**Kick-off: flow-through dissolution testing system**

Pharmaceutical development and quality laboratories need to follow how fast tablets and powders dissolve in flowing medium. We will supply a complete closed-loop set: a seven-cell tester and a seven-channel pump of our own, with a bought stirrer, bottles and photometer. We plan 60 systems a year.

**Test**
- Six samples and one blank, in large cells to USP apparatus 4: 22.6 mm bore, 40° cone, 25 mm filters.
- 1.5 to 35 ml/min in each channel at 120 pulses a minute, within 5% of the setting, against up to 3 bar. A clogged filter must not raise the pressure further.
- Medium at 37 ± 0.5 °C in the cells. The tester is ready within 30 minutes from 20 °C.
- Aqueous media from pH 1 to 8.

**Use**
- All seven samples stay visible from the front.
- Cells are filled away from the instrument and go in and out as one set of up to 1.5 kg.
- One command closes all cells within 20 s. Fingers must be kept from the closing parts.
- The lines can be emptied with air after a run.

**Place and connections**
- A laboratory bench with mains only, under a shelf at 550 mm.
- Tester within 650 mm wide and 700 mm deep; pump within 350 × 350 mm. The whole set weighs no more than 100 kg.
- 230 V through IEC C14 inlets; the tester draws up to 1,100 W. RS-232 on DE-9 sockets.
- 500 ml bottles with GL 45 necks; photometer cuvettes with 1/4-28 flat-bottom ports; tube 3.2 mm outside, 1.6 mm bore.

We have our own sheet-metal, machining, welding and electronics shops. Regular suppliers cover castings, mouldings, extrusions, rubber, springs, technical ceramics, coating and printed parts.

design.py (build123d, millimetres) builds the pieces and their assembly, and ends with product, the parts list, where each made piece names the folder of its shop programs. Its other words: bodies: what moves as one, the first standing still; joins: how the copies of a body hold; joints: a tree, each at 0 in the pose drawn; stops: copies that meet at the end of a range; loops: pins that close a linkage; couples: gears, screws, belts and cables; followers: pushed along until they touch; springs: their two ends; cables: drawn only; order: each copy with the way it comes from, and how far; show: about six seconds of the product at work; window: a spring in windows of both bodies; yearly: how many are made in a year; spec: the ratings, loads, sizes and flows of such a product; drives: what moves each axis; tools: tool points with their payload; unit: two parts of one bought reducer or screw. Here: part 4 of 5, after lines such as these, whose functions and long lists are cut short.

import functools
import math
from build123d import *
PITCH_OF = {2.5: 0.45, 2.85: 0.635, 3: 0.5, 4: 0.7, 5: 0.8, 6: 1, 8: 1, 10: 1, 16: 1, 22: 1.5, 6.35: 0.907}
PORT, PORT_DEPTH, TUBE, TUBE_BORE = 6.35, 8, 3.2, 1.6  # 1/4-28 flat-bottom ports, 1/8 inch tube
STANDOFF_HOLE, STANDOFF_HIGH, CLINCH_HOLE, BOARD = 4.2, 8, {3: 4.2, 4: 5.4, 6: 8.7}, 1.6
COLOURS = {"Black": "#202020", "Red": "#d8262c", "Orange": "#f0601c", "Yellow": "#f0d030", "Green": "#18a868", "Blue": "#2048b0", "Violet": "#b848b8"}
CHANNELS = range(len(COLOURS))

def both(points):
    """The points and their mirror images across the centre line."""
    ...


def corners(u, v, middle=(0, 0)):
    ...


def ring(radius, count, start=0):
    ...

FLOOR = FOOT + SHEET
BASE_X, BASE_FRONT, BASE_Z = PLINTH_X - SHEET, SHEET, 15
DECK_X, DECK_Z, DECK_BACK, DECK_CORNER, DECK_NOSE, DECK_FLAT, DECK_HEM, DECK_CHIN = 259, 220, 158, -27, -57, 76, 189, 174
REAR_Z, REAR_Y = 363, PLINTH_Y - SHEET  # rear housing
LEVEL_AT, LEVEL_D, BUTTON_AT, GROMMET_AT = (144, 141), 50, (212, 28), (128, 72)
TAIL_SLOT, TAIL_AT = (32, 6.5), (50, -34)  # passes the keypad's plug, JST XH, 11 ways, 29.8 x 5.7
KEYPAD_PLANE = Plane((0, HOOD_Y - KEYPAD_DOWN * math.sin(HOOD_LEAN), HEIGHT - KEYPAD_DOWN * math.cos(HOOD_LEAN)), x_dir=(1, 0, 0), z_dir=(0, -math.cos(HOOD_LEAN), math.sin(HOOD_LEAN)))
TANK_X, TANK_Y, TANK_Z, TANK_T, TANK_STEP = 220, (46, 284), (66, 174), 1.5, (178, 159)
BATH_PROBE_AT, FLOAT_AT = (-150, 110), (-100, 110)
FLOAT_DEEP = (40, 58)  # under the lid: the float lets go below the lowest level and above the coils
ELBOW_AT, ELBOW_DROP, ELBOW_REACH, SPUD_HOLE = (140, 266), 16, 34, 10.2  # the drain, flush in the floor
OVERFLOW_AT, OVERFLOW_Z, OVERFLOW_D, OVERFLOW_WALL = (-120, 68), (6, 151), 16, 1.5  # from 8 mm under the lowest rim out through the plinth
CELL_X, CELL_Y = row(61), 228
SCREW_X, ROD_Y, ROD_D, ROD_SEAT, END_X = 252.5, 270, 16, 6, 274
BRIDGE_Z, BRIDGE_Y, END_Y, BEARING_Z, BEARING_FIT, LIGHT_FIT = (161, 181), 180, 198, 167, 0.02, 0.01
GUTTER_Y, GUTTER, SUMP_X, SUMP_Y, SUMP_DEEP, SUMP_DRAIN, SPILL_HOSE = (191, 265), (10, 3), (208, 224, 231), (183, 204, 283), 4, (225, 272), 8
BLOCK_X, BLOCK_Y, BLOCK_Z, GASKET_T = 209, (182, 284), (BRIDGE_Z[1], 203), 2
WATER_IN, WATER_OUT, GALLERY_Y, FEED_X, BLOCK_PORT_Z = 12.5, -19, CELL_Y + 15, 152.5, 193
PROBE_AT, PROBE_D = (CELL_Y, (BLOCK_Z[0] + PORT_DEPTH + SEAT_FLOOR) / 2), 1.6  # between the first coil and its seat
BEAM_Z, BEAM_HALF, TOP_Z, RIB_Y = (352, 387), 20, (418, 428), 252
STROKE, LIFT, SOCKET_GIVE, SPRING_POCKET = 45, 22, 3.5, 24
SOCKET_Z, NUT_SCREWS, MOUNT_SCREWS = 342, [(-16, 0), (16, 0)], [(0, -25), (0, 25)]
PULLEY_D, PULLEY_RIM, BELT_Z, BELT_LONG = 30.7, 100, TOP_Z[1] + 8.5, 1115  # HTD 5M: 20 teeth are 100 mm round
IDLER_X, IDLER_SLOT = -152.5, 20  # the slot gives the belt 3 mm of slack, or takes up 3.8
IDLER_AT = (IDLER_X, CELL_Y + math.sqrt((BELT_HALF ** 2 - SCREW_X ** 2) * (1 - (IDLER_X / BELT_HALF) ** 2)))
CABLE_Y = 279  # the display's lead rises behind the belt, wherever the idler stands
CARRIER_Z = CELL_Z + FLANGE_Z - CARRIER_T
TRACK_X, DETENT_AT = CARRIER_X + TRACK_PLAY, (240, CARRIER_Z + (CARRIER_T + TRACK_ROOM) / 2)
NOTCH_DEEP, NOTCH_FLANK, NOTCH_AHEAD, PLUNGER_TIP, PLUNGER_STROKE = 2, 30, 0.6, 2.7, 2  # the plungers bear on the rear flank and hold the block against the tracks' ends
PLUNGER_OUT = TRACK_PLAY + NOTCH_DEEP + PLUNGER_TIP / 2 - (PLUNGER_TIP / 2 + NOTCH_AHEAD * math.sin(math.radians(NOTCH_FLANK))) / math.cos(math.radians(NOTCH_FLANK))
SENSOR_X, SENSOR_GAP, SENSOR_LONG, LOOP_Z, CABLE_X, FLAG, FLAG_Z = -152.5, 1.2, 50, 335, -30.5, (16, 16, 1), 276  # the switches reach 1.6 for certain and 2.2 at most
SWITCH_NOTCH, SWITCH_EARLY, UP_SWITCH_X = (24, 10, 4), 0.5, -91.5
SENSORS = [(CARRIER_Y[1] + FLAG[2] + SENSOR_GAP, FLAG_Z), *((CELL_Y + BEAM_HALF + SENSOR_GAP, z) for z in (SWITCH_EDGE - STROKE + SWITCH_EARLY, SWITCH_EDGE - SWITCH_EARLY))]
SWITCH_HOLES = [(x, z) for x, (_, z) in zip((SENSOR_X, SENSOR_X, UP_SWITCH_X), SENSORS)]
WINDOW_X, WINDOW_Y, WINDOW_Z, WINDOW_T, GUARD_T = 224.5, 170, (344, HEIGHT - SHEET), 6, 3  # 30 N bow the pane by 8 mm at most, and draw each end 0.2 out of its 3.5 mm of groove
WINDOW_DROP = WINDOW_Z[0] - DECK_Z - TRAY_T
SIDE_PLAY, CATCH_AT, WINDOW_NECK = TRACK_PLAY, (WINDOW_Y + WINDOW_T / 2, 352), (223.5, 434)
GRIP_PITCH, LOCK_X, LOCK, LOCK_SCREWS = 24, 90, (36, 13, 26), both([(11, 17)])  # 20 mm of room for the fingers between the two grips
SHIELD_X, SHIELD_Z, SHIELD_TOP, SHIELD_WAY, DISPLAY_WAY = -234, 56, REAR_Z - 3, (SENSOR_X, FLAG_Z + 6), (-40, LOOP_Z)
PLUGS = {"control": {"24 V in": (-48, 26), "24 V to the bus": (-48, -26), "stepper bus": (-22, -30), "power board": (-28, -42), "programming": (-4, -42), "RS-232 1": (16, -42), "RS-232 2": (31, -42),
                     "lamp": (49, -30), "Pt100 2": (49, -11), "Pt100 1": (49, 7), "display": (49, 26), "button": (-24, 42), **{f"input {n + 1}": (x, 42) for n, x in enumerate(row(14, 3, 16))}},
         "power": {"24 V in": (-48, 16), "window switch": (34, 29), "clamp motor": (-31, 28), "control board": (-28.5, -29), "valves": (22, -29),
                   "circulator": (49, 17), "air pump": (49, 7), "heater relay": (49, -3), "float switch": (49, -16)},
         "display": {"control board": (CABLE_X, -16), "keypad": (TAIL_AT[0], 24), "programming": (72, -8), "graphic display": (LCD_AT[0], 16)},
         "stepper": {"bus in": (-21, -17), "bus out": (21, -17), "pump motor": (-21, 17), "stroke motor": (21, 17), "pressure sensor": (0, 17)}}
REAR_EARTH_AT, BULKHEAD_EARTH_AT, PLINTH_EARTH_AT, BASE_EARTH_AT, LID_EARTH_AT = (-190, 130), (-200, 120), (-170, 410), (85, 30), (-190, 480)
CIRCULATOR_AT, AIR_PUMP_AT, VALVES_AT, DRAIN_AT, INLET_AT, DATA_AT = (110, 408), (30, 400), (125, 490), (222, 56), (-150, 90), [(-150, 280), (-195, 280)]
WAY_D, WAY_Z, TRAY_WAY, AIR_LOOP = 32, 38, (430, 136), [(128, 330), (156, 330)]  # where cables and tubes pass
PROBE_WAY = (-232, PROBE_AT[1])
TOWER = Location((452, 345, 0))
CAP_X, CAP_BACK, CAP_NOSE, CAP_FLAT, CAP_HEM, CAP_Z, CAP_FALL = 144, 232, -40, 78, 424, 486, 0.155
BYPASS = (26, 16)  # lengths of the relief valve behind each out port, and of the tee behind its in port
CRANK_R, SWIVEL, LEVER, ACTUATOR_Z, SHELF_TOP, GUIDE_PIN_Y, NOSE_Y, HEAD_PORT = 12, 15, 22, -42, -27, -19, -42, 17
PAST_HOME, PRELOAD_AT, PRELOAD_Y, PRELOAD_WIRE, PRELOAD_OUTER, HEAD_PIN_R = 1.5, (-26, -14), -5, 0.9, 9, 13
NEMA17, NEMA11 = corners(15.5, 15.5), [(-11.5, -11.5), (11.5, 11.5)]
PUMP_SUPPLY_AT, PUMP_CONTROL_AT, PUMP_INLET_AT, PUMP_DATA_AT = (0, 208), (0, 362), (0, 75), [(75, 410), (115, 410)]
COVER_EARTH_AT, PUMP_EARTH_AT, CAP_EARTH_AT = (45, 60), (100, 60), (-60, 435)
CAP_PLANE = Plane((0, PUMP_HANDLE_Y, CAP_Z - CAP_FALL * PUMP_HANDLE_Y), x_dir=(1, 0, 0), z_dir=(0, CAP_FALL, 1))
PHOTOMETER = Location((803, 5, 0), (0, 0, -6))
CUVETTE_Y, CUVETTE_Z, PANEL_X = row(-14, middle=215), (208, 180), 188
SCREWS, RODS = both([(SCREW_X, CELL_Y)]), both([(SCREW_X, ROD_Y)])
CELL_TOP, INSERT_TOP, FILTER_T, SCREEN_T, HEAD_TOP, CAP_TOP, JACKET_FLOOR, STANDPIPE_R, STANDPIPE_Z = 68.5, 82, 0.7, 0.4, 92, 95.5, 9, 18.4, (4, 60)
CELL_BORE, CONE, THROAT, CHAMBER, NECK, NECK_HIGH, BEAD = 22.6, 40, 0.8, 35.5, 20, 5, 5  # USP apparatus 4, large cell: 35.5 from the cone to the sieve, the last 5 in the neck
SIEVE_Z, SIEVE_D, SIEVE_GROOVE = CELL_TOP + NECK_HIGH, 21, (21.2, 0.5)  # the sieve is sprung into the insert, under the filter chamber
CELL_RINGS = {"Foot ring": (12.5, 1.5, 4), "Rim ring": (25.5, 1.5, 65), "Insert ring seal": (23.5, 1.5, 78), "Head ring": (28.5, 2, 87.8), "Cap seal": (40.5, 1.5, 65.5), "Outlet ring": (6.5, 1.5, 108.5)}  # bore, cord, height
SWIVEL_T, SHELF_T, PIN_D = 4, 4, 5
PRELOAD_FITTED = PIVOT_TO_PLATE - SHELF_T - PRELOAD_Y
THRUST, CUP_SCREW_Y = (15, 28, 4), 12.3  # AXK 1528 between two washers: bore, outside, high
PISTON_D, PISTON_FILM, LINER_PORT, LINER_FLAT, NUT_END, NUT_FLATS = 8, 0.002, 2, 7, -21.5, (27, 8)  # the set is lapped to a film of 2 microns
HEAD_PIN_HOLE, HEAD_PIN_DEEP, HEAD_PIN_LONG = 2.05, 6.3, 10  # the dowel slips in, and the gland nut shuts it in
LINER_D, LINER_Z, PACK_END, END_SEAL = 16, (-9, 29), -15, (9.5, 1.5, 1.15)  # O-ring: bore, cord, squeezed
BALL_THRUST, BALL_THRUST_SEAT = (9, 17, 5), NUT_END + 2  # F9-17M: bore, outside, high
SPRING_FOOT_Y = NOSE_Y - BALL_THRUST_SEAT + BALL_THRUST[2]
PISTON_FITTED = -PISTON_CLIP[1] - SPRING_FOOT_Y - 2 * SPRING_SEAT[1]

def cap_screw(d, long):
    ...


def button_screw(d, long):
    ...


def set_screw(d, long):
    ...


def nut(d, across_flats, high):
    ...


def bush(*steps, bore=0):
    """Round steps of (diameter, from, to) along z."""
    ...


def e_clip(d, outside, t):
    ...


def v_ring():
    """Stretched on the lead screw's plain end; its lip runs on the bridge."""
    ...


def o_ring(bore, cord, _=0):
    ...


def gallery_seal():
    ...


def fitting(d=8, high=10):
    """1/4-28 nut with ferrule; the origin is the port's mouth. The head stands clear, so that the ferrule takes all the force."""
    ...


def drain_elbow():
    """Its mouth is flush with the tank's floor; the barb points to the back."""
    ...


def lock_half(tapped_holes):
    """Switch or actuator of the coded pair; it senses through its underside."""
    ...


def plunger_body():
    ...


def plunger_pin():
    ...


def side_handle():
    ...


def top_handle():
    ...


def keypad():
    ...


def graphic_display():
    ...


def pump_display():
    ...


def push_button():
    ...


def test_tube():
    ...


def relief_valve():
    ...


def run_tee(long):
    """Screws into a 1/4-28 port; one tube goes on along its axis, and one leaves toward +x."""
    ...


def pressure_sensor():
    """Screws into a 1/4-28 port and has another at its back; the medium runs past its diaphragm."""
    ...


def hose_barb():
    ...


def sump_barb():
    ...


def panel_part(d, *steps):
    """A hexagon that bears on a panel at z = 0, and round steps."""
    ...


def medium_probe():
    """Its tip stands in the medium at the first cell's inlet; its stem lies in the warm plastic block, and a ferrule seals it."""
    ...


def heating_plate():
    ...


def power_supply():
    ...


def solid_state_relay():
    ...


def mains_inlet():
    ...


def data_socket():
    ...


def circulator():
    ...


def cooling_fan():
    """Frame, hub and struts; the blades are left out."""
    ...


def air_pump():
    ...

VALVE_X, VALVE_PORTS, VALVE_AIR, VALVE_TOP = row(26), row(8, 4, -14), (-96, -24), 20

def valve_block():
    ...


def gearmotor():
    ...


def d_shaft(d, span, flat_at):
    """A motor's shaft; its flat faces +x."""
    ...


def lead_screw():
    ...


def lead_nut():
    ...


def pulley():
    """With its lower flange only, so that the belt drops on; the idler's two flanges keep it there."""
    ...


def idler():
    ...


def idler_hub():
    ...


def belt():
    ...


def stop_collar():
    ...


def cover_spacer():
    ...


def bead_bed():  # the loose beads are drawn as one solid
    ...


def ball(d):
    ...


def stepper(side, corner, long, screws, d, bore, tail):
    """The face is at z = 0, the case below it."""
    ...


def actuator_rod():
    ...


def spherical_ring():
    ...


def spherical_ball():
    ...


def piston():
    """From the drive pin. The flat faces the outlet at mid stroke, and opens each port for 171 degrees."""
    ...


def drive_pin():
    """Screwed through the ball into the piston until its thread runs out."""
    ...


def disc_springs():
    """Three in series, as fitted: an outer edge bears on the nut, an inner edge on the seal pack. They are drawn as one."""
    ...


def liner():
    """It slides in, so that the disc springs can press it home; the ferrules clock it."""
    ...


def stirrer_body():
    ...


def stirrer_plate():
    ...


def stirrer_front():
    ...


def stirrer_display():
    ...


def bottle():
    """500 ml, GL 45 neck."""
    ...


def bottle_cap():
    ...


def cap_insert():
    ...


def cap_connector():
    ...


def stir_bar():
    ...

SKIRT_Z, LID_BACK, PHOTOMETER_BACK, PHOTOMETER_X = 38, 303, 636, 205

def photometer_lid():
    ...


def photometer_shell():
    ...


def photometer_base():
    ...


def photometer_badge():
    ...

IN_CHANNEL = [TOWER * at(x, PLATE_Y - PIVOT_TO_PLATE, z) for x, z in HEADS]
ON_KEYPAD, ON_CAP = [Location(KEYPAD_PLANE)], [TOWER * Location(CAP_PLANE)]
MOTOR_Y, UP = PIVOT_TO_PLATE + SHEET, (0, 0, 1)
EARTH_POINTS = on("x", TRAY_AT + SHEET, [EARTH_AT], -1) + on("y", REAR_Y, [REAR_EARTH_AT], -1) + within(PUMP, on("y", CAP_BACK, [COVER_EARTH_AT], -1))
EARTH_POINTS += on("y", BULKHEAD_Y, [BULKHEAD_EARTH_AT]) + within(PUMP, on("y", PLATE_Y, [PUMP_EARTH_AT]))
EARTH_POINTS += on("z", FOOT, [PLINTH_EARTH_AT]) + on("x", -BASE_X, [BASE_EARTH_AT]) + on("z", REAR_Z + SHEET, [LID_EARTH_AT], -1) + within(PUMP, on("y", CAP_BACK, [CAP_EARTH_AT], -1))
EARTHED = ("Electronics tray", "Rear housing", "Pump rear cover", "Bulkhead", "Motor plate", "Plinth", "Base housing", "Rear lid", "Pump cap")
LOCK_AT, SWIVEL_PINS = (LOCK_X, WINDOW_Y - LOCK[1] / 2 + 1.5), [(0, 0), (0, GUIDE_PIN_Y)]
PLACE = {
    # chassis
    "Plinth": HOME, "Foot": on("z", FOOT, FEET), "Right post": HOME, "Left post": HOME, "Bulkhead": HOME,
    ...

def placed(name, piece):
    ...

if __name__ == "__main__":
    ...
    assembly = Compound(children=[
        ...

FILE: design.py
        *placed("Pump motor screw", cap_screw(3, 10)),  # Pump motor screw
        *placed("Cup screw", set_screw(4, 12)),  # Cup screw
        *placed("Rod guide screw", cap_screw(3, 20)),  # Rod guide screw
        *placed("Piston pin", drive_pin()),  # Piston pin
        *placed("Swivel clip", e_clip(4, 9, 0.7)),  # Swivel clip
        *placed("Piston clip", e_clip(6, 12, 0.7)),  # Piston clip
        *placed("Tab screw", cap_screw(3, 8)),  # Tab screw
        *placed("Shelf screw", button_screw(3, 10)),  # Shelf screw
        *placed("Head pin", bush((2, 0, HEAD_PIN_LONG))),  # Head pin
        *placed("Stroke motor screw", cap_screw(2.5, 5)),  # Stroke motor screw
        *placed("Stroke pin", bush((4, 0, 24))),  # Stroke pin
        *placed("Foot ring", o_ring(*CELL_RINGS["Foot ring"][:2])),  # Foot ring
        *placed("Rim ring", o_ring(*CELL_RINGS["Rim ring"][:2])),  # Rim ring
        *placed("Insert ring seal", o_ring(*CELL_RINGS["Insert ring seal"][:2])),  # Insert ring seal
        *placed("Head ring", o_ring(*CELL_RINGS["Head ring"][:2])),  # Head ring
        *placed("Cap seal", o_ring(*CELL_RINGS["Cap seal"][:2])),  # Cap seal
        *placed("Outlet ring", o_ring(*CELL_RINGS["Outlet ring"][:2])),  # Outlet ring
        *placed("End seal", o_ring(*END_SEAL)),  # End seal
        *placed("Window switch", lock_half(False)),  # Window switch
        *placed("Side handle", side_handle()),  # Side handle
        *placed("Pump handle", top_handle()),  # Pump handle
        *placed("Push button", push_button()),  # Push button
        *placed("Button nut", nut(16, 19, 3)),  # Button nut
        *placed("Grommet", bush((22, -2, 0), (20, 0, 2), (26, 2, 4), bore=15)),  # Grommet
        *placed("Large grommet", bush((WAY_D + 2, -2, 0), (WAY_D, 0, 2), (WAY_D + 6, 2, 4), bore=26)),  # Large grommet
        *placed("Gallery seal", gallery_seal()),  # Gallery seal
        *placed("Screw seal", v_ring()),  # Screw seal
        *placed("Small grommet", bush((11.6, -1.5, 0), (10, 0, 2), (14, 2, 3.5), bore=6.4)),  # Small grommet
        *placed("Earth lock washer", bush((8, 0, 0.5), bore=4.3)),  # Earth lock washer
        *placed("Plate foot washer", bush((8, 0, 0.5), bore=4.3)),  # Plate foot washer
        *placed("Leak tube", test_tube()),  # Leak tube
        *placed("Relief valve", relief_valve()),  # Relief valve
        *placed("Pump relief valve", run_tee(BYPASS[0])),  # Pump relief valve
        *placed("Return tee", run_tee(BYPASS[1])),  # Return tee
        *placed("Pressure sensor", pressure_sensor()),  # Pressure sensor
        *placed("Cover spacer", cover_spacer()),  # Cover spacer
        *placed("Keypad", keypad()),  # Keypad
        *placed("Graphic display", graphic_display()),  # Graphic display
        *placed("Heating plate", heating_plate()),  # Heating plate
        *placed("Heater stud", bush((5.5, 0, 0.8), (4, 0.8, 14))),  # Heater stud
        *placed("Bath probe", panel_part(8, (8, -10, 0), (4, -85, -10), (6, 4, 14))),  # Bath probe
        *placed("Level switch", panel_part(8, (8, -10, 0), (7, 4, FLOAT_DEEP[1] + 4), (20, *FLOAT_DEEP))),  # Level switch
        *placed("Medium probe", medium_probe()),  # Medium probe
        *placed("Feed barb", hose_barb()),  # Feed barb
        *placed("Sump barb", sump_barb()),  # Sump barb
        *placed("Drain elbow", drain_elbow()),  # Drain elbow
        *placed("Stop collar", stop_collar()),  # Stop collar
        *placed("Rod bush", bush((18.04, -30, 0), (24, 0, 1), bore=16.02)),  # Rod bush
        *placed("Lead screw", lead_screw()),  # Lead screw
        *placed("Lead nut", lead_nut()),  # Lead nut
        *placed("Pulley", pulley()),  # Pulley
        *placed("Belt", belt()),  # Belt
        *placed("Idler", idler()),  # Idler
        *placed("Idler hub", idler_hub()),  # Idler hub
        *placed("Plunger body", plunger_body()),  # Plunger body
        *placed("Plunger pin", plunger_pin()),  # Plunger pin
        *placed("Catch body", plunger_body()),  # Catch body
        *placed("Catch pin", plunger_pin()),  # Catch pin
        *placed("Clamp motor", gearmotor()),  # Clamp motor
        *placed("Clamp motor shaft", d_shaft(8, (-10, 13.5), 3)),  # Clamp motor shaft
        *placed("Head switch", bush((8, 0, SENSOR_LONG))),  # Head switch
        *placed("Block switch", bush((8, 0, SENSOR_LONG))),  # Block switch
        *placed("Check bead", ball(BEAD)),  # Check bead
        *placed("Bead bed", bead_bed()),  # Bead bed
        *placed("Filter", bush((25, 0, FILTER_T))),  # Filter
        *placed("Screen", bush((25, 0, SCREEN_T))),  # Screen
        *placed("Sieve", bush((SIEVE_D, 0, SCREEN_T))),  # Sieve
        *placed("Power supply", power_supply()),  # Power supply
        *placed("Heater relay", solid_state_relay()),  # Heater relay
        *placed("Circulator", circulator()),  # Circulator
        *placed("Air pump", air_pump()),  # Air pump
        *placed("Fan", cooling_fan()),  # Fan
        *placed("Valve block", valve_block()),  # Valve block
        *placed("Drain valve", panel_part(10, (10, -26, 0), (12, 4, 14))),  # Drain valve
        *placed("Mains inlet", mains_inlet()),  # Mains inlet
        *placed("Data socket", data_socket()),  # Data socket
        *placed("Pump display", pump_display()),  # Pump display
        *placed("Pilot lamp", bush((8, -12, 0), (10, 0, 2), (5, 2, 4))),  # Pilot lamp
        *placed("Dial", bush((8, -14, 0), (14, 0, 3), (12, 3, 18))),  # Dial
        *placed("Pump motor", stepper(42, 3.5, 48, NEMA17, 3, 5.05, 30)),  # Pump motor
        *placed("Pump motor shaft", d_shaft(5, (-15, 17.5), 2)),  # Pump motor shaft
        *placed("Stroke motor", stepper(28, 2, 32, NEMA11, 2.5, 8.05, 14)),  # Stroke motor
        *placed("Stroke rod", actuator_rod()),  # Stroke rod
        *placed("Thrust cage", bush((THRUST[1], 0, THRUST[2] - 1), bore=THRUST[0])),  # Thrust cage
        *placed("Thrust washer", bush((THRUST[1], THRUST[2] - 1, THRUST[2]), bore=THRUST[0])),  # Thrust washer
        *placed("Spring bearing race", bush((BALL_THRUST[1], BALL_THRUST[2] - 1.5, BALL_THRUST[2]), bore=BALL_THRUST[0] + 0.2)),  # Spring bearing race
        *placed("Spring bearing cage", bush((BALL_THRUST[1] - 0.2, 0, BALL_THRUST[2] - 1.5), bore=BALL_THRUST[0])),  # Spring bearing cage
        *placed("Spherical bearing ring", spherical_ring()),  # Spherical bearing ring
        *placed("Spherical bearing ball", spherical_ball()),  # Spherical bearing ball
        *placed("Piston", piston()),  # Piston
        *placed("Liner", liner()),  # Liner
        *placed("Lip seals", bush((LINER_D, PACK_END, LINER_Z[0]), bore=PISTON_D)),  # Lip seals
        *placed("Gland springs", disc_springs()),  # Gland springs
        *placed("Coil fitting", fitting(8, 30)),  # Coil fitting
        *placed("Head fitting", fitting(12, 24)),  # Head fitting
        *placed("Stirrer", stirrer_body()),  # Stirrer
        *placed("Stirrer plate", stirrer_plate()),  # Stirrer plate
        *placed("Stirrer front", stirrer_front()),  # Stirrer front
        *placed("Stirrer display", stirrer_display()),  # Stirrer display
        *placed("Bottle", bottle()),  # Bottle
        *placed("Bottle cap", bottle_cap()),  # Bottle cap
        *placed("Cap insert", cap_insert()),  # Cap insert
        *placed("Cap connector", cap_connector()),  # Cap connector
        *placed("Stir bar", stir_bar()),  # Stir bar
        *placed("Photometer", photometer_shell()),  # Photometer
        *placed("Photometer lid", photometer_lid()),  # Photometer lid
        *placed("Photometer base", photometer_base()),  # Photometer base
        *placed("Photometer badge", photometer_badge()),  # Photometer badge
        *placed("Cuvette plug", fitting()),  # Cuvette plug
        *placed("Inlet fitting", fitting()),  # Inlet fitting
        *placed("Block fitting", fitting()),  # Block fitting
        *placed("Socket fitting", fitting()),  # Socket fitting
        *placed("Black fitting", fitting()),  # Black fitting
        *placed("Red fitting", fitting()),  # Red fitting
        *placed("Orange fitting", fitting()),  # Orange fitting
        *placed("Yellow fitting", fitting()),  # Yellow fitting
        *placed("Green fitting", fitting()),  # Green fitting
        *placed("Blue fitting", fitting()),  # Blue fitting
        *placed("Violet fitting", fitting()),  # Violet fitting
    ])


# ---------------------------------------------------------------- the product
BLUE, CREAM, NATURAL, BLACK, CAP_BLUE, TINTED = "#2f98dc paint", "#d6d8ce paint", "#d8d8d4 plastic", "black plastic", "#2440d0 plastic", "#14667a clear"
STEEL, ANODISED = "stainless steel", "aluminium"
CLAMP_MOTOR = "DC planetary gear motor 24 V 2.5 A, 71:1, 3.2 N m at 72 rpm"
PUMP_MOTOR = "stepper motor NEMA 17, 24 V 1 A, 0.45 N m, with index encoder"
STROKE_MOTOR = "linear stepper actuator NEMA 11, 24 V 0.6 A, 60 N, self-locking, with home switch"
STIRRER_UNIT, PHOTOMETER_UNIT = "ten-place magnetic stirrer 230 V 200 W", "double-beam photometer 230 V 200 W with seven flow cuvettes"
FITTING = "1/4-28 nut and ferrule for 3.2 mm tube"
CERAMIC_SET, THRUST_BEARING = "alumina piston 8 mm with stainless end, and matched liner with ground port seats", "needle thrust bearing AXK 1528 with two washers"
IDLER, PLUNGER = "idler pulley HTD 5M, 20 teeth, on ball bearings", "spring plunger M6 with acetal pin, 2 mm stroke, 4 to 9 N"
CATCH, SPRING_BEARING = "spring plunger M6 with acetal pin, heavy, 2 mm stroke, 6 to 17 N", "thrust ball bearing F9-17M, stainless"
PROXIMITY = "inductive switch M8x1, 24 V, NPN open collector, normally open, factor 1: 2 mm range on all metals"
DOWN, RIGHT, LEFT, BACK, FRONT = (0, 0, -1), (1, 0, 0), (-1, 0, 0), (0, 1, 0), (0, -1, 0)


def made(name, material, finish, **more):
    return {name: {"folder": name.lower().replace(" ", "_"), "material": material, "finish": finish, **more}}


def unit(name, finish, grams, threads=(), **more):
    return {"bought": name, "finish": finish, "grams": grams, **({"threads": threads} if threads else {}), **more}


def thread(is_male, d, start, end, pitch=None):
    return {"male": is_male, "d": d, "pitch": pitch or PITCH_OF[d], "from": start, "to": end}


def male(d, start, end, pitch=None):
    return [thread(True, d, (0, 0, start), (0, 0, end), pitch)]


def female(d, start, end, points=((0, 0),), pitch=None):
    return [thread(False, d, (*p, start), (*p, end), pitch) for p in points]


def cross(d, start, end, z):
    return [thread(False, d, (start, 0, z), (end, 0, z))]


def cuvette_ports():
    return [thread(False, PORT, (s * PANEL_X, y, z), (s * (PANEL_X - 6.5), y, z)) for s in (-1, 1) for y in CUVETTE_Y for z in CUVETTE_Z]


def all_of(*pieces):
    return [f"{piece}-{n + 1}" for piece in pieces for n in range(len(PLACE[piece]))]


def share(k, *pieces, among=len(CHANNELS)):
    """The copies of these pieces that belong to channel k."""
    return [copy for piece in pieces for n, copy in enumerate(all_of(piece)) if n * among // len(PLACE[piece]) == k]


def pairs(first, second, how):
    """Joins each copy of the first piece to the copy of the second that it belongs to."""
    a, b = all_of(first), all_of(second)
    return [[copy, b[n * len(b) // len(a)], how] for n, copy in enumerate(a)]


def point(frame, *local):
    return tuple((frame * Location(local)).position)


def put(copies, way=UP, travel=40):
    return {"put": [copies] if isinstance(copies, str) else copies, "from": way, "travel": travel}


def every(piece, way=UP, travel=40):
    return put(all_of(piece), way, travel)


def along_axis(copies, travel=30, sense=1):
    """Each copy comes in along its own z; copies with the same direction share a step."""
    steps = {}
    for copy in all_of(copies) if isinstance(copies, str) else copies:
        piece, _, n = copy.rpartition("-")
        way = Plane(PLACE[piece][int(n) - 1]).z_dir * sense
        steps.setdefault(tuple(round(v, 4) + 0 for v in way), []).append(copy)
    return [put(group, way, travel) for way, group in steps.items()]


def aside(name, steps, way=UP, travel=60):
    """A group that is built aside and then put in."""
    return [{"group": name, "steps": steps}, put("@" + name, way, travel)]


def first(copy):
    return {"put": [copy]}


CELL_PIECES = ("Jacket", "Standpipe", "Cell", "Check bead", "Bead bed", "Insert", "Sieve", "Filter", "Screen", "Filter head", "Cap ring", *CELL_RINGS)
SCREW_PIECES = ("Lead screw", "Thrust collar", "Collar pin", "Pulley", "Pulley screw", "Lower bearing inner ring", "Upper bearing inner ring", "Screw seal")
BODIES = {"frame": ["Plinth-1"],
          "head": all_of("Beam", "Rod bush", "Lead nut", "Nut screw", "Right rail", "Left rail", "Rail screw", "Socket spring", "Plunger body"),
          "left screw": share(0, *SCREW_PIECES, among=2), "right screw": share(1, *SCREW_PIECES, among=2) + all_of("Collar screw", "Clamp motor shaft"),
          "idler": all_of("Idler"), "left plunger": ["Plunger pin-1"], "right plunger": ["Plunger pin-2"], "left catch": ["Catch pin-1"], "right catch": ["Catch pin-2"],
          "carrier": all_of("Carrier plate", "Carrier leg", "Carrier rib", "Switch flag"), "window": all_of("Window", "Window grip", "Window magnet", "Magnet screw")}

JOINTS = [{"name": "clamp", "type": "slide", "on": "frame", "moves": "head", "at": (0, ROD_Y, BEAM_Z[0]), "axis": UP, "range": [-STROKE, 0]},
          *({"name": name, "type": "hinge", "on": "frame", "moves": name, "at": (*xy, BEARING_Z), "axis": UP} for name, xy in zip(("left screw", "right screw"), SCREWS)),
          {"name": "cell block", "type": "slide", "on": "head", "moves": "carrier", "at": (0, CELL_Y, CARRIER_Z), "axis": FRONT, "range": [0, 130], "comes_out": True, "holds_by": ["Plunger pin-2", "Carrier plate-1"]},
          *({"name": name, "type": "slide", "on": "head", "moves": name, "at": (way[0] * TRACK_X, *DETENT_AT), "axis": way, "range": [PLUNGER_OUT - PLUNGER_STROKE, PLUNGER_OUT]}
            for name, way in (("left plunger", LEFT), ("right plunger", RIGHT))),
          {"name": "idler", "type": "hinge", "on": "frame", "moves": "idler", "at": (*IDLER_AT, BELT_Z), "axis": UP},
          {"name": "window", "type": "slide", "on": "frame", "moves": "window", "at": (0, WINDOW_Y, WINDOW_Z[0]), "axis": UP, "range": [-WINDOW_DROP, 0], "holds_by": ["Catch pin-2", "Window-1"]},
          *({"name": name, "type": "slide", "on": "frame", "moves": name, "at": (way[0] * (WINDOW_X + SIDE_PLAY), *CATCH_AT), "axis": way, "range": [PLUNGER_OUT - PLUNGER_STROKE, PLUNGER_OUT]}
            for name, way in (("left catch", LEFT), ("right catch", RIGHT)))]
STOPS = [{"joint": "clamp", "at": -STROKE, "between": ["Beam-1", "Stop collar-1"]}, {"joint": "clamp", "at": 0, "between": ["Rod bush-1", "Stop collar-3"]},
         {"joint": "window", "at": -WINDOW_DROP, "between": ["Window-1", "Loading tray-1"]}, {"joint": "window", "at": 0, "between": ["Window-1", "Hood-1"]},
         {"joint": "cell block", "at": 0, "between": ["Carrier plate-1", "Right rail-1"]}]
# The two Tr14x3 screws share 3.2 N m at 30% and give 2 kN, or 2.3 kN at the bridge's current limit; the seven springs and their seals ask 1.63 kN.
# Each spring presses with 210 N, against 160 N from 3 bar in its cell.
DRIVES = [{"joint": "clamp", "by": ["Clamp motor-1", "Clamp motor shaft-1"], "rated": 2000, "peak": 2300, "speed": 3.6}]
LOOPS, SPRINGS = [], []
FOLLOWERS = [{"joint": name, "between": [pin, "Carrier plate-1"], "toward": -1} for name, pin in zip(("left plunger", "right plunger"), all_of("Plunger pin"))]
FOLLOWERS += [{"joint": name, "between": [pin, "Window-1"], "toward": -1} for name, pin in zip(("left catch", "right catch"), all_of("Catch pin"))]
# An 8 mm piston on a 12 mm crank at 120 rpm gives 145 ml/min times the sine of the swivel: 1.5 ml/min at 0.6 degrees, and 35 ml/min at 14.
# At 4 ml/min the stroke is 0.66 mm; 3 bar (15 N) bend swivel and shelf by about 0.03 mm, or 4.5% of it, and 0.06 ml/min slip past the piston.
# The stroke rod pushes with 52 N at most: 24 N against its spring, 14 N against the piston at 3 bar and 14 N against friction.
ROD_RANGE = [LEVER * math.tan(math.radians(angle)) for angle in (-PAST_HOME, SWIVEL)]
FLOW_SET = {f"stroke {k + 1}": 0.85 * ROD_RANGE[1] for k in CHANNELS}
for k in CHANNELS:
    n, pivot, x, seats = k + 1, point(IN_CHANNEL[k], 0, 0, 0), CELL_X[k], share(k, "Spring seat")
    BODIES |= {f"cell {n}": share(k, *CELL_PIECES), f"socket {n}": share(k, "Socket", "Socket clip", "Socket fitting"),
               f"crank {n}": share(k, "Pump motor shaft", "Crank cup", "Cup screw", "Spherical bearing ring", "Thrust cage"), f"stroke {n}": share(k, "Stroke rod", "Stroke pin"),
               f"swivel {n}": share(k, "Swivel", "Swivel pin", "Swivel clip", "Tab screw", "Pump head", "Head pin", "Gland nut", "Liner", "Lip seals", "End seal", "Gland springs", "Head fitting", "Spring bearing race"),
               f"spring seat {n}": [seats[0], *share(k, "Spring bearing cage", "Piston spring")],
               f"piston {n}": [*share(k, "Piston", "Piston pin", "Piston clip"), seats[1]], f"ball {n}": share(k, "Spherical bearing ball")}
    JOINTS += [{"name": f"cell {n}", "type": "slide", "on": "carrier", "moves": f"cell {n}", "at": (x, CELL_Y, CARRIER_Z), "axis": UP, "range": [0, STROKE - LIFT], "after": {"clamp": -LIFT}, "lifts_off": True},
               {"name": f"socket {n}", "type": "slide", "on": "head", "moves": f"socket {n}", "at": (x, CELL_Y, BEAM_Z[1]), "axis": UP, "range": [0, SOCKET_GIVE]},
               {"name": f"crank {n}", "type": "hinge", "on": "frame", "moves": f"crank {n}", "at": pivot, "axis": FRONT},
               {"name": f"stroke {n}", "type": "slide", "on": "frame", "moves": f"stroke {n}", "at": point(IN_CHANNEL[k], LEVER, MOTOR_Y, ACTUATOR_Z), "axis": FRONT, "range": ROD_RANGE},
               {"name": f"swivel {n}", "type": "hinge", "on": "frame", "moves": f"swivel {n}", "at": point(IN_CHANNEL[k], 0, 0, SHELF_TOP), "axis": DOWN},
               {"name": f"spring seat {n}", "type": "hinge", "on": f"swivel {n}", "moves": f"spring seat {n}", "at": point(IN_CHANNEL[k], 0, SPRING_FOOT_Y, 0), "axis": BACK},
               {"name": f"piston {n}", "type": "slide", "on": f"spring seat {n}", "moves": f"piston {n}", "at": pivot, "axis": BACK},
               {"name": f"ball {n}", "type": "slide", "on": f"piston {n}", "moves": f"ball {n}", "at": point(IN_CHANNEL[k], 0, 0, CRANK_R), "axis": UP}]
    LOOPS += [{"type": "ball", "between": [f"ball {n}", f"crank {n}"], "at": point(IN_CHANNEL[k], 0, 0, CRANK_R), "axis": UP},
              {"type": "slot", "between": [f"swivel {n}", f"stroke {n}"], "at": point(IN_CHANNEL[k], LEVER, 0, SHELF_TOP + SWIVEL_T / 2), "axis": UP, "along": RIGHT}]
    FOLLOWERS += [{"joint": f"cell {n}", "between": [f"Jacket-{n}", f"Seat gasket-{n}"], "toward": -1}, {"joint": f"socket {n}", "between": [f"Socket-{n}", f"Cap ring-{n}"], "toward": -1}]
    SPRINGS += [{"copy": f"Socket spring-{n}", "from": [f"socket {n}", (x, CELL_Y, SOCKET_Z + 4)], "to": ["head", (x, CELL_Y, BEAM_Z[0] + SPRING_POCKET)]},
                {"copy": f"Swivel spring-{n}", "from": [f"swivel {n}", point(PLACE["Swivel spring"][k], 0, 0, 0)], "to": ["frame", point(PLACE["Swivel spring"][k], 0, 0, PRELOAD_FITTED)]},
                {"copy": f"Piston spring-{n}", "from": [f"spring seat {n}", point(PLACE["Piston spring"][k], 0, 0, 0)], "to": [f"piston {n}", point(PLACE["Piston spring"][k], 0, 0, PISTON_FITTED)]}]
    DRIVES += [{"joint": f"crank {n}", "by": [f"Pump motor-{n}", f"Pump motor shaft-{n}"], "rated": 0.3, "peak": 0.45, "speed": 720},
               {"joint": f"stroke {n}", "by": [f"Stroke motor-{n}", f"Stroke rod-{n}"], "rated": 60, "peak": 60, "speed": 2}]  # a current-limited stepper has no reserve

# Set screws, and the screws of motors and springs, go in with threadlocker, which is not listed
JOINS = [*pairs("Foot", "Plinth", "glue"), *pairs("Pump foot", "Pump base", "glue"), *pairs("Window switch", "Loading tray", "glue"), *pairs("Keypad", "Hood", "glue"),
         # TIG welds, and stud welds for the heater; the beads, also those at the sheets' corners, are not drawn
         *(join for piece in ("Tank end", "Tank leg", "Spud", "Drain elbow", "Overflow pipe", "Heater stud") for join in pairs(piece, "Tank", "weld")),
         *([f"Cheek cap-{n + 1}", ("Right cheek-1", "Left cheek-1")[n % 2], "weld"] for n in range(4)),
         # silicone sealant, solvent cement and acrylic adhesive
         ["Level window-1", "Tank-1", "glue"], ["Level window-2", "Base housing-1", "glue"], *pairs("Window guide", "Guard pane", "glue"), *pairs("Window grip", "Window", "glue"),
         *pairs("Carrier leg", "Carrier plate", "glue"), *pairs("Carrier rib", "Carrier plate", "glue"), *pairs("Switch flag", "Carrier rib", "glue"), *pairs("Standpipe", "Jacket", "glue"),
         *pairs("Tray locator", "Loading tray", "glue"),
         *(join for small, sheet in (("Deck stud", "Deck"), ("Hood standoff", "Hood"), ("Rim press nut", "Rear housing"), ("Lid press nut", "Rear housing"), ("Tray standoff", "Electronics tray"), ("Tray stud", "Electronics tray"),
                                     ("Strip stud", "Column"), ("Display stud", "Pump cap"), ("Cover standoff", "Pump rear cover"), ("Rear standoff", "Motor plate"), ("Rod bush", "Beam"),
                                     ("Plinth press nut", "Plinth"), ("Bulkhead press nut", "Bulkhead"), ("Base press nut", "Base housing"), ("Leg press nut", "Tank leg"), ("Plate press nut", "Motor plate"), ("Column press nut", "Column"),
                                     ("Lower bearing outer ring", "Bridge"), ("Screw seal", "Lead screw"),
                                     ("Upper bearing outer ring", "Top plate"), ("Collar pin", "Thrust collar"), ("Seat gasket", "Seat spigot"), ("Gasket peg", "Mount block"), ("Stroke pin", "Stroke rod"), ("Spherical bearing ring", "Crank cup"))
           for join in pairs(small, sheet, "press")),
         *([stud, sheet + "-1", "press"] for stud, sheet in zip(all_of("Earth stud"), EARTHED)),
         *([copy, ("Left post-1", "Right post-1")[n // 2], "press"] for n, copy in enumerate(all_of("Post press nut"))), *([copy, post, "press"] for copy, post in zip(all_of("Catch press nut"), ("Left post-1", "Right post-1"))),
         *([copy, f"Column side-{2 - n // 2}", "press"] for n, copy in enumerate(all_of("Side press nut"))),
         *pairs("Coil fitting", "Coil", "crimp"),  # a ferrule that the nut closes on the tube
         *pairs("Graphic display", "Display board", "solder"),
         *(["Tank lid-1", end, "rests"] for end in all_of("Tank end")),
         *(join for top, under in (("Tank lid", "Tank"), ("Bath cover", "Tank lid"), ("Loading tray", "Deck"), ("Leak tube", "Tube holder"), ("Bead bed", "Cell"), ("Bottle", "Stirrer plate"), ("Stir bar", "Bottle")) for join in pairs(top, under, "rests"))]


def cell_steps(k):
    n = k + 1
    ringed = lambda piece, *rings: [first(f"{piece}-{n}"), *(put(f"{seal}-{n}", way, 20) for seal, way in rings)]
    return aside(f"cell {n}", [
        first(f"Jacket-{n}"), put(f"Standpipe-{n}", UP, 70), *aside(f"cell body {n}", ringed("Cell", ("Foot ring", DOWN)), UP, 70), put(f"Check bead-{n}", UP, 60), put(f"Bead bed-{n}", UP, 60),
        *aside(f"insert {n}", ringed("Insert", ("Rim ring", DOWN), ("Insert ring seal", UP), ("Sieve", UP))), put(f"Filter-{n}"), put(f"Screen-{n}"),
        *aside(f"filter head {n}", ringed("Filter head", ("Head ring", UP), ("Outlet ring", UP))), *aside(f"cap {n}", ringed("Cap ring", ("Cap seal", DOWN)))], UP, 80)


def channel_steps(k):
    n, (foot, top) = k + 1, share(k, "Spring seat")
    head = [first(f"Pump head-{n}"), put(f"Head pin-{n}", BACK, 20), put(f"End seal-{n}", BACK, 50), put(share(k, "Liner", "Piston"), BACK, 70), put(f"Lip seals-{n}", BACK, 45), *along_axis(share(k, "Head fitting"), 12)]
    return [*aside(f"stroke motor {n}", [{"put": share(k, "Stroke motor", "Stroke rod")}], BACK, 60), put(share(k, "Stroke motor screw"), FRONT, 20),
            put(share(k, "Pump motor", "Pump motor shaft"), BACK, 40),
            *aside(f"shelf {n}", [first(f"Shelf-{n}"), put(f"Rod guide-{n}", DOWN), put(share(k, "Rod guide screw"), DOWN, 25)], FRONT, 60), put(share(k, "Pump motor screw"), FRONT, 15),
            *aside(f"cup {n}", [first(f"Crank cup-{n}"), put(share(k, "Spherical bearing ring", "Spherical bearing ball"), UP, 12), put(share(k, "Thrust cage", "Thrust washer"), BACK, 10)], FRONT, 70),
            put(f"Cup screw-{n}", UP, 15),
            *aside(f"swivel {n}", [first(f"Swivel-{n}"), *aside(f"pump head {n}", head, FRONT, 50), put(f"Gland springs-{n}", BACK, 50), put(f"Gland nut-{n}", BACK, 50),
                                   put(share(k, "Spring bearing race", "Spring bearing cage"), BACK, 50), *(put(copy, BACK, 50) for copy in (foot, f"Piston spring-{n}", top)),
                                   put(f"Piston clip-{n}", LEFT, 12)], FRONT, 60),
            {"put": share(k, "Swivel pin"), "path": [(0, 0, -12), (-20, 0, 0), (0, -90, 0)]}, put(share(k, "Swivel clip"), LEFT, 9), put(f"Stroke pin-{n}", UP, 30), put(f"Piston pin-{n}", UP, 24),
            put(f"Swivel spring-{n}", UP, 20), put(f"Tab screw-{n}", FRONT, 15), put(f"Shelf screw-{n}", BACK, 15)]


def of_unit(k, *pieces):
    """The tester's (0) or the pump's (1) copies of pieces that both have."""
    return share(k, *pieces, among=2)


def socket_steps(k):
    return [step for pieces in (("Mains inlet",), ("Inlet screw",), ("Data socket",), ("Jack post",)) for step in along_axis(of_unit(k, *pieces), 45)]


def in_turn(*pieces, travel=30):
    return [step for piece in pieces for step in along_axis(piece, travel)]


def with_nuts(sheet, nuts, k, way, travel=40):
    """A sheet of a pair gets its press nuts on the press, before it goes in."""
    return aside(sheet.lower(), [first(sheet), *along_axis(share(k, *nuts, among=2), 10)], way, travel)


def earthed(n):
    return [*along_axis([f"Earth stud-{n}"], 20, -1), *along_axis([f"Earth lock washer-{n}"], 20), *along_axis([f"Earth nut-{n}"], 20)]


TANK_STEPS = [first("Tank-1"), every("Tank end", UP, 110), every("Drain elbow", DOWN), every("Overflow pipe", DOWN, 100), *with_nuts("Tank leg-1", ["Leg press nut"], 0, DOWN), *with_nuts("Tank leg-2", ["Leg press nut"], 1, DOWN),
              every("Spud", BACK), every("Heater stud", DOWN), put("Level window-1", FRONT), every("Heating plate", DOWN), every("Heater nut", DOWN)]
HEAD_STEPS = [first("Beam-1"), every("Rod bush"), every("Lead nut"), every("Nut screw"), every("Socket spring", DOWN), every("Socket", DOWN, 60), every("Socket clip", FRONT, 25), every("Socket fitting"),
              put(["Right rail-1", "Left rail-1"], DOWN), every("Rail screw", UP, 50)]
PORTAL_STEPS = [first("Mount block-1"), every("Gasket peg"), every("Gallery seal", DOWN), every("Bridge", DOWN), every("Block screw", DOWN), every("Coil fitting", DOWN), every("Coil", DOWN),
                *(put(share(s, "Lower bearing outer ring", "Lower bearing inner ring", among=2), DOWN, 20) for s in (0, 1)), every("Bearing circlip", DOWN, 20), every("Sump barb", DOWN),
                every("Medium probe", LEFT, 30), every("Lead screw"), every("Screw seal", UP, 280), every("Thrust collar", DOWN), *along_axis(["Collar pin-2"], 25), *along_axis(["Collar pin-1"], 25, -1),
                *aside("clamp motor", [{"put": all_of("Clamp motor", "Clamp motor shaft")}, every("Motor mount"), every("Clamp motor screw")], DOWN), every("Mount screw", DOWN, 45), every("Collar screw", RIGHT),
                every("Guide rod"), put(all_of("Rod screw")[:2], DOWN), put(all_of("Stop collar")[:2], UP, 160), *aside("head", HEAD_STEPS, UP, 180), put(all_of("Stop collar")[2:], UP, 70), *in_turn("Stop collar screw"),
                every("Top plate"), put(all_of("Rod screw")[2:]), *(put(share(s, "Upper bearing outer ring", "Upper bearing inner ring", among=2)) for s in (0, 1)),
                every("Pulley"), every("Pulley screw", RIGHT, 10), every("Cover spacer"),
                every("Belt"), {"put": all_of("Idler", "Idler hub"), "path": [(0, -IDLER_SLOT / 2, 0), (0, 0, 30)]}, every("Idler screw", UP, 45), every("Idler washer", DOWN, 12), every("Idler nut", DOWN, 12)]
BULKHEAD_STEPS = [first("Bulkhead-1"), *in_turn("Bulkhead press nut", travel=10), *earthed(4), *in_turn("Block switch", "Head switch", "Switch nut", travel=45),
                  put(all_of("Small grommet")[:-3], BACK, 10), put(all_of("Large grommet")[:-2], FRONT, 10), every("Stripper", FRONT), every("Stripper screw", BACK)]
TRAY_STEPS = [first("Electronics tray-1"), every("Tray standoff", RIGHT), every("Tray stud", RIGHT), *earthed(1), put("Large grommet-6", RIGHT, 10), put(["Large grommet-7", all_of("Small grommet")[-3]], BACK, 10), put(["Control board-1", "Power board-1", "Power supply-1", "Heater relay-1"], LEFT),
              *in_turn("Tray board screw", "Tray nut"), *along_axis(of_unit(0, "Supply screw"))]
DECK_STEPS = [first("Deck-1"), every("Deck stud"), every("Inlet block", RIGHT), *in_turn("Inlet block screw", "Inlet fitting"), put("Push button-1"), put("Button nut-1", DOWN)]
FRONT_STEPS = [first("Base housing-1"), *earthed(7), *in_turn("Base press nut", "Side handle", "Handle screw"), put("Grommet-1", RIGHT), put("Level window-2", FRONT), every("Tube holder", FRONT), every("Leak tube"), every("Relief block"),
               *in_turn("Relief block screw", "Relief valve"), *aside("deck", DECK_STEPS), every("Deck nut", DOWN, 15)]
HOOD_STEPS = [first("Hood-1"), *along_axis("Hood standoff", 20, -1), *in_turn("Keypad"), {"group": "display", "steps": [first("Display board-1"), *in_turn("Graphic display")]},
              put("@display", tuple(-KEYPAD_PLANE.z_dir), 30), *in_turn("Display board screw")]
CAP_STEPS = [first("Pump cap-1"), *earthed(9), every("Display stud", FRONT), every("Pump display", BACK), every("Display nut", BACK), put(["Push button-2", "Pilot lamp-1", "Dial-1"], FRONT), put(["Button nut-2", *all_of("Cap nut")], BACK, 25)]
BACK_STEPS = [first("Pump rear cover-1"), every("Cover standoff", BACK), *socket_steps(1), *earthed(3), put(["Power supply-2", "Control board-2"], FRONT), *along_axis(of_unit(1, "Supply screw")), every("Cover board screw", FRONT),
              *in_turn("Fan", "Fan screw", "Fan nut", travel=35)]
PUMP_STEPS = [first("Motor plate-1"), every("Rear standoff", FRONT), *in_turn("Plate press nut", travel=10), *earthed(5), put(all_of("Grommet")[1:], FRONT, 10),
              every("Pump base", DOWN), every("Plate foot washer"), every("Plate foot screw"), every("Pump foot", DOWN),
              *(step for k in reversed(CHANNELS) for step in channel_steps(k)),
              *with_nuts("Column side-2", ["Side press nut"], 0, FRONT, 170), *with_nuts("Column side-1", ["Side press nut"], 1, FRONT, 170), every("Column side screw", FRONT),
              *aside("column", [first("Column-1"), every("Strip stud", FRONT), every("Column press nut", BACK), every("Port strip", BACK), *in_turn("Strip nut", "Pressure sensor", "Pump relief valve", "Return tee")], FRONT), *in_turn("Column screw"),
              every("Tinted cover", FRONT, 180), every("Cover screw", FRONT), *aside("pump cap", CAP_STEPS, UP, 80), *in_turn("Pump handle"),
              {"put": all_of("Pump handle screw"), "path": [tuple(CAP_PLANE.z_dir * -44), (0, 80, 0)]},
              every("Stepper board", BACK), every("Stepper board screw", BACK), *aside("pump back", BACK_STEPS, BACK, 90), *in_turn("Pump side screw")]
ORDER = [first("Plinth-1"), every("Plinth press nut", DOWN), *earthed(6), every("Foot", DOWN), *with_nuts("Left post-1", ["Post press nut", "Catch press nut"], 0, UP), *with_nuts("Right post-1", ["Post press nut", "Catch press nut"], 1, UP),
         every("Post foot screw"), *aside("tank", TANK_STEPS, UP, 450), every("Tank leg screw", DOWN),
         *aside("portal", PORTAL_STEPS, UP, 420), *in_turn("Post screw"),
         {"group": "bulkhead", "steps": BULKHEAD_STEPS}, {"put": ["@bulkhead"], "path": [(0, 76, 0), (0, 0, 60)]},
         {"put": all_of("Bulkhead foot screw"), "path": [(0, 0, 25), (0, 60, 0), (0, 0, 450)]},
         *in_turn("Bulkhead screw", "Block fitting", "Feed barb", "Circulator", "Circulator screw", "Air pump", "Air pump screw", "Valve block", "Valve block screw"),
         *aside("electronics", TRAY_STEPS), every("Tray foot screw"),
         *aside("rear housing", [first("Rear housing-1"), *in_turn("Rim press nut", "Lid press nut", "Drain valve", "Drain nut"), *socket_steps(0), *earthed(2)], UP, 360), *in_turn("Rear rim screw"),
         *aside("rear lid", [first("Rear lid-1"), *earthed(8)]), *in_turn("Lid screw"), put(all_of("Small grommet")[-2:], UP, 10),
         *aside("tank lid", [first("Tank lid-1"), *in_turn("Bath probe", "Level switch", "Probe nut", travel=95)], UP, 100), *aside("front housing", FRONT_STEPS, UP, 470), *in_turn("Rim screw"),
         *aside("guides", [first("Guard pane-1"), every("Window guide", FRONT)], FRONT), *in_turn("Guide screw"),
         *aside("window", [first("Window-1"), every("Window grip", FRONT), every("Window magnet", FRONT), every("Magnet screw", BACK)], UP, 140), *aside("hood", HOOD_STEPS, FRONT), *in_turn("Hood screw", "Top cover", "Top screw"),
         {"put": all_of("Bath cover"), "path": [(0, 0, 70), (0, -220, 0)]},
         {"group": "loading tray", "steps": [first("Loading tray-1"), every("Tray locator", DOWN), every("Window switch", DOWN)]}, {"put": ["@loading tray"], "path": [(0, 0, 30), (0, -250, 0)]},
         *({"put": all_of(piece), "path": [(0, 0, 40), (0, -330, 0)]} for piece in ("Seat seal", "Seat gasket", "Seat spigot", "Seat ring")),
         *aside("cell block", [first("Carrier plate-1"), every("Carrier leg", DOWN), every("Carrier rib", DOWN), every("Switch flag", BACK), *(step for k in CHANNELS for step in cell_steps(k))], FRONT, 330),
         *(put(share(s, f"{name} body", f"{name} pin", among=2), way, 70) for name in ("Plunger", "Catch") for s, way in enumerate((LEFT, RIGHT))),
         *aside("right cheek", [first("Right cheek-1"), put(["Cheek cap-1", "Cheek cap-3"], LEFT, 60)], RIGHT), *aside("left cheek", [first("Left cheek-1"), put(["Cheek cap-2", "Cheek cap-4"], RIGHT, 60)], LEFT),
         *in_turn("Cheek front screw", "Cheek side screw"),
         *aside("pump", PUMP_STEPS), put(all_of("Stirrer", "Stirrer plate", "Stirrer front", "Stirrer display")),
         every("Bottle"), every("Stir bar", UP, 170), *in_turn("Cap insert", "Bottle cap", "Cap connector"),
         put(all_of("Photometer", "Photometer lid", "Photometer base", "Photometer badge")), *in_turn("Cuvette plug", *(f"{colour} fitting" for colour in COLOURS), travel=15)]

# ---------------------------------------------------------------- cables and tubes
def runs(radius, *points):
    """Stations along straight runs with round bends."""
    p = [Vector(*q) for q in points]
    stations = [(p[0], (p[1] - p[0]).normalized())]
    for a, b, c in zip(p, p[1:], p[2:]):
        u, v = (b - a).normalized(), (c - b).normalized()
        back = min(radius * math.tan(math.radians(u.get_angle(v) / 2)), *((q - b).length * (0.95 if q in (p[0], p[-1]) else 0.48) for q in (a, c)))
        stations += [(b - u * back, u), (b + v * back, v)]
    return stations + [(p[-1], (p[-1] - p[-2]).normalized())]


def hangs(start, end, *points):
    """Stations along a free curve that leaves along start and arrives along end."""
    p = [Vector(*q) for q in points]
    return list(zip(p, [Vector(*start), *(((b - a).normalized() + (c - b).normalized()).normalized() for a, b, c in zip(p, p[1:], p[2:])), Vector(*end)]))


def strand(bundle, k, places=((0, 0), *ring(TUBE + 0.2, 6))):
    """Channel k's tube in a bundle of seven, or a core in its cable."""
    (u, v), before, stations = places[k], bundle[0][1].normalized(), []
    side = before.cross(Vector(1, 2, 3)).cross(before).normalized()
    for p, way in ((p, way.normalized()) for p, way in bundle):
        side, before = side - (way + before) * side.dot(way) / (1 + before.dot(way)), way
        stations.append((p + side * u + way.cross(side) * v, way))
    return stations


def carried(stations, body="frame", frame=Location()):
    return [[body, point(frame, *p), tuple(Vector(point(frame, *way)) - frame.position)] for p, way in stations]


def cable(d, finish, stations):
    return {"d": d, "finish": finish, "through": carried(stations)}


def wire(d, finish, *points):
    return cable(d, finish, runs(3.3 * d, *points))


def twin(*points):
    return [cable(1.6, finish, strand(runs(7, *points), k, both([(0.85, 0)]))) for k, finish in enumerate(("red plastic", POWER))]


def quad(*points):
    """The four cores of a display lead or of the stepper bus."""
    return [cable(1.2, finish, strand(runs(7, *points), k, corners(0.65, 0.65))) for k, finish in enumerate(("red plastic", "white plastic", SIGNAL, POWER))]


def tower(*points):
    return [point(TOWER, *p) for p in points]


def plug(name, socket, out=20, n=0):
    """The last straight into a plug on a board."""
    return [point(PLACE[f"{name} board"][n], *PLUGS[name.lower()][socket], BOARD + 7 + z) for z in (out, 0)]


def earth(n, out=24):
    return [point(EARTH_POINTS[n], 0, 0, 12 + z) for z in (out, 0)]


def left_duct(n):
    """From the tank's lid down the left side, and back under bulkhead and shield."""
    return [(-231, 100 + 8 * n, 203), (-231, 100 + 8 * n, WAY_Z), (-202 - 6 * n, 150, WAY_Z), (-202 - 6 * n, 342, WAY_Z)]


def tube(*parts):
    return {"d": TUBE, "finish": PTFE, "through": [station for part in parts for station in part]}


def mouth(piece, n, high=10):
    """Where a tube leaves a fitting, and its direction there."""
    on_top = Plane(PLACE[piece][n]).offset(high)
    return on_top.origin, on_top.z_dir


def leaves(station):
    return station[0], -station[1]


PTFE, LIVE, NEUTRAL, EARTH, SIGNAL, POWER = "#dde4ee plastic", "brown plastic", "blue plastic", "#9ac030 plastic", "grey plastic", "black plastic"
BEND, HOSE, VALVE_Z = 11, 13, FLOOR + VALVE_TOP
# the three sleeved bundles
PUMP_TO_CUVETTES = hangs((0.1, -0.3, -1), (0.7, 0.1, 0.7), (522, 232, 205), (524, 215, 150), (548, 204, 112), (578, 208, 130))
CUVETTES_TO_TESTER = hangs((-0.1, 0.7, 0.7), (-0.6, -0.3, 0.7), (576, 196, 336), (579, 222, 347), (574, 250, 305), (556, 262, 190), (510, 268, 110), (440, 235, 100), (408, 178, 90), (400, 140, 88), (380, 125, 124))
TESTER_TO_BOTTLES = hangs(RIGHT, (0.5, 0, 0.85), (BASE_X + 4, *GROMMET_AT), (275, *GROMMET_AT), (330, 146, 66), (385, 178, 68), (440, 190, 84), (500, 168, 135), (525, 105, 198), (505, 52, 208), (470, 5, 208),
                          (461, -42, 214), (476, -62, 250), (496, -62, 283))
DETOURS = {1: [(425, 250, 270)], 3: [(380, 225, 305), (338, 230, 278), (372, 262, 236)], 5: [(385, 250, 135)]}  # where suction tubes hang wide

# Tester: 230 V 5 A from the fused inlet feeds the 24 V 8 A supply and, through the solid-state relay and the plate's own thermostat and thermal fuse, the 900 W heater.
# In both units the supply feeds the control board. Behind a 1 A fuse that makes 5 V 0.5 A; behind a 6 A fuse its main relay feeds all drives. The relay's coil runs through the
# latching button and a watchdog: the button, a hung processor or a reset cuts the drives and the heater.
# The tester's power board switches that 24 V to the clamp motor (H-bridge, limited to 2.9 A; a shunt reports its current to the processor), the circulator (0.9 A), the air pump (0.2 A), the seven valves (0.1 A each) and,
# through the float switch, the heater relay's input. Each motor lead has a relay of its own, held in by one contact of the window's coded switch; the processor sees both drop out.
# The control board reads both four-wire Pt100 against reference resistors, and the three proximity switches; a cable takes 5 V and data to the display board and its keypad.
# Pump: 230 V 1 A feeds a second 24 V 8 A supply; the control board makes 5 V for display, dial and lamp, feeds the fan (24 V 0.1 A) and reads its tacho.
# One bus, 0.75 mm2 on 10 A plugs, carries the switched 24 V and data to seven stepper boards. Each drives a pump motor (1 A in 5.2 ohm a coil; 0.55 A from the bus) and a stroke motor
# (0.6 A in 5.8 ohm; 0.2 A), reads their index and home switch, and feeds the channel's pressure sensor with 5 V and reads it. A driver sleeps unless its board wakes it; the strokes lock themselves and are set one at a time, so the bus carries 4.1 A,
# and 5.3 A if all fourteen were awake. The fan's 20 m3/h take the 95 W out with a rise of 14 K.
# Every sheet round the mains wiring has an earth stud, on masked metal; the pump's base is bonded by two serrated washers.
# Plugs, ring lugs, the hoses' ear clamps and the fittings at the valves are not drawn
CABLES = [
    # mains in the tester
    wire(2.5, LIVE, (-156, 504, 78), (-156, 485, 78), (-70, 485, 72), (-70, 518, 72), (-34, 518, 72)),
    wire(2.5, NEUTRAL, (-144, 504, 78), (-144, 492, 78), (-62, 492, 82), (-62, 518, 82), (-34, 518, 82)),
    wire(2.5, LIVE, (-156, 504, 90), (-156, 470, 90), (-75, 356, 198), (-43, 356, 198)),
    wire(2.5, LIVE, (-43, 374, 198), (-80, 374, 198), (-104, 340, 40), (-104, 262, 40), (-104, 262, 62), (-104, 240, 62)),
    wire(2.5, NEUTRAL, (-144, 504, 90), (-144, 460, 90), (-110, 340, 36), (-110, 262, 36), (-110, 262, 62), (-110, 240, 62)),
    wire(2.5, EARTH, (-150, 504, 104), (-150, 485, 104), *earth(1)),
    wire(2.5, EARTH, *earth(1, 14)[::-1], *earth(0, 60)),
    wire(2.5, EARTH, *earth(1, 34)[::-1], (-190, 345, 46), (-200, 314, 46), *earth(3, 16)),
    wire(2.5, EARTH, *earth(1, 24)[::-1], *earth(7)),
    wire(2.5, EARTH, *earth(1, 44)[::-1], *earth(5, 30)),
    wire(2.5, EARTH, *earth(5, 12)[::-1], (-208, 340, 30), (-208, BASE_EARTH_AT[0], 30), earth(6)[1]),
    wire(2.5, EARTH, *earth(0, 48)[::-1], (-80, 518, 92), (-34, 518, 92)),
    wire(2.5, EARTH, *earth(0, 75)[::-1], (-116, 340, 32), (-116, 262, 32), (-116, 262, 62), (-116, 240, 62)),
    # 24 V
    *twin((-34, 518, 105), (-72, 518, 105), *plug("Control", "24 V in", 36)),
    *twin(*plug("Control", "24 V to the bus", 22)[::-1], *plug("Power", "24 V in", 22)),
    wire(4, SIGNAL, *plug("Power", "control board", 30)[::-1], *plug("Control", "power board", 30)),
    *twin(*plug("Power", "heater relay", 26)[::-1], (-62, 365, 181), (-43, 365, 181)),
    *twin(*plug("Power", "clamp motor")[::-1], (-54, 421, TRAY_WAY[1]), (5, 421, TRAY_WAY[1]), (5, 322, TRAY_WAY[1]), (110, 322, 44), (110, 274, 36), (206, 274, 36), (206, 228, 44), (215, 228, 58), (234.8, 228, 61)),
    *twin(*plug("Power", "circulator", 14)[::-1], (-48, 427, TRAY_WAY[1]), (110, 427, TRAY_WAY[1]), (110, 427, 108)),
    *twin(*plug("Power", "air pump")[::-1], (-54, 433, TRAY_WAY[1]), (30, 433, TRAY_WAY[1]), (30, 420, 90), (30, 420, 42)),
    wire(5, POWER, *plug("Power", "valves", 32)[::-1], (-66, 438, TRAY_WAY[1]), (12, 438, TRAY_WAY[1]), (47, 508, 110), (47, 508, 74)),
    # sensors, button and display
    *(wire(3, SIGNAL, (SWITCH_HOLES[n][0], y + SENSOR_LONG, z), *way, *plug("Control", f"input {n + 1}", 40))
      for n, ((y, z), way) in enumerate(zip(SENSORS, ([(SENSOR_X, 345, FLAG_Z)], [(SENSOR_X, 312, SENSORS[1][1]), (SENSOR_X, 312, 288), (SENSOR_X, 345, 288)], 
                                                     [(UP_SWITCH_X, 314, SENSORS[2][1]), (SENSOR_X + 7, 314, 325), (SENSOR_X + 7, 314, SHIELD_WAY[1]), (SENSOR_X + 7, 345, SHIELD_WAY[1])])))),
    wire(3, SIGNAL, (-BLOCK_X - 8, *PROBE_AT), (PROBE_WAY[0], *PROBE_AT), *((PROBE_WAY[0], 302, z) for z in (PROBE_WAY[1], SHIELD_WAY[1])), (SENSOR_X - 7, 302, SHIELD_WAY[1]), (SENSOR_X - 7, 345, SHIELD_WAY[1]),
         *plug("Control", "Pt100 2", 50)),
    wire(3, SIGNAL, (*BATH_PROBE_AT, 189.5), (*BATH_PROBE_AT, 203), *left_duct(0), *plug("Control", "Pt100 1", 56)),
    *twin((*FLOAT_AT, 184), (*FLOAT_AT, 208), *left_duct(1), *plug("Power", "float switch", 56)),
    wire(3.5, SIGNAL, (LOCK_X - LOCK[0] / 2, LOCK_AT[1], 203), (0, LOCK_AT[1], 203), *left_duct(2), *plug("Power", "window switch", 56)),
    *twin((*BUTTON_AT, DECK_Z - 22), (*BUTTON_AT, 32), (105, 36, 32), (105, 316, 32), (-70, 316, 32), (-70, 345, 32), (-70, 345, 120), *plug("Control", "button", 46)),
    *quad(*plug("Control", "display", 22)[::-1], (-56, 355, LOOP_Z), *((DISPLAY_WAY[0], y, LOOP_Z) for y in (340, 315)), (CABLE_X, 299, LOOP_Z), (CABLE_X, CABLE_Y, LOOP_Z), (CABLE_X, CABLE_Y, 464), (CABLE_X, 165, 464), (CABLE_X, 165, 440), plug("Display", "control board")[1]),
    wire(1, SIGNAL, *(point(ON_KEYPAD[0], *TAIL_AT, z) for z in (0, -24)), *plug("Display", "keypad", 7.4)),
    *(wire(4, SIGNAL, *plug("Control", f"RS-232 {n + 1}", 30)[::-1], (x, 490, z), (x, 528, z)) for n, (x, z) in enumerate(DATA_AT)),
    wire(5, SIGNAL, *((DATA_AT[0][0], y, DATA_AT[0][1]) for y in (REAR_Y + 4, 600)), (-100, 620, 5), (400, 640, 5), *tower((60, 290, 200), *((PUMP_DATA_AT[0][0], y, PUMP_DATA_AT[0][1]) for y in (290, CAP_BACK + 4)))),
    wire(5, SIGNAL, *tower(*((PUMP_DATA_AT[1][0], y, PUMP_DATA_AT[1][1]) for y in (CAP_BACK + 4, 280)), (90, 330, 5)), *(point(PHOTOMETER, -120, PHOTOMETER_BACK + y, z) for y, z in ((70, 5), (45, 80), (0, 80)))),
    # bath water, spills, drain, and the air line with its loop above the water
    wire(HOSE, NATURAL, (110, 308, 80), (110, 346, 80)),

    *(wire(SPILL_HOSE, NATURAL, (*drain, BRIDGE_Z[0] - 15), (*drain, OVERFLOW_Z[0])) for drain in both([SUMP_DRAIN])),
    wire(HOSE, NATURAL, (126, 374, 124), (FEED_X, 374, BLOCK_PORT_Z), (FEED_X, 311, BLOCK_PORT_Z)),
    wire(HOSE, NATURAL, *((ELBOW_AT[0], y, TANK_Z[0] - ELBOW_DROP) for y in (ELBOW_AT[1] + ELBOW_REACH, 325)), *((DRAIN_AT[0], y, DRAIN_AT[1]) for y in (430, 514))),
    cable(TUBE, PTFE, hangs(UP, DOWN, (30, 384, 62), (40, 372, 170), (*AIR_LOOP[0], 340), (*AIR_LOOP[0], 380), (119, 330, 452), (141, 330, 476), (165, 330, 452), (*AIR_LOOP[1], 380), (*AIR_LOOP[1], 340), (60, 440, 200), (29, 466, 70), (29, 466, VALVE_Z))),
    # pump tower
    *(wire(2.5, finish, *tower((x, 196, 88), (x, 186, 88), (x, 186, 120), (x, 216, 120))) for x, finish in ((11, LIVE), (5.5, NEUTRAL))),
    wire(2.5, EARTH, *tower((7, 196, 60), (7, 184, 60), (COVER_EARTH_AT[0], 184, 60)), earth(2)[1]),
    wire(2.5, EARTH, *earth(2, 16)[::-1], *earth(4, 30)),
    wire(2.5, EARTH, *earth(2, 26)[::-1], *tower((35, 194, 110), (0, 194, 120), (0, 216, 120))),
    wire(2.5, EARTH, *earth(2, 20)[::-1], *tower((56, 200, 100), (56, 200, CAP_EARTH_AT[1])), *earth(8, 20)),
    *twin(*tower((-16, 216, 120), (-16, 198, 120), (-36, 198, 140), (-36, 198, 290)), *plug("Control", "24 V in", 17, 1)),
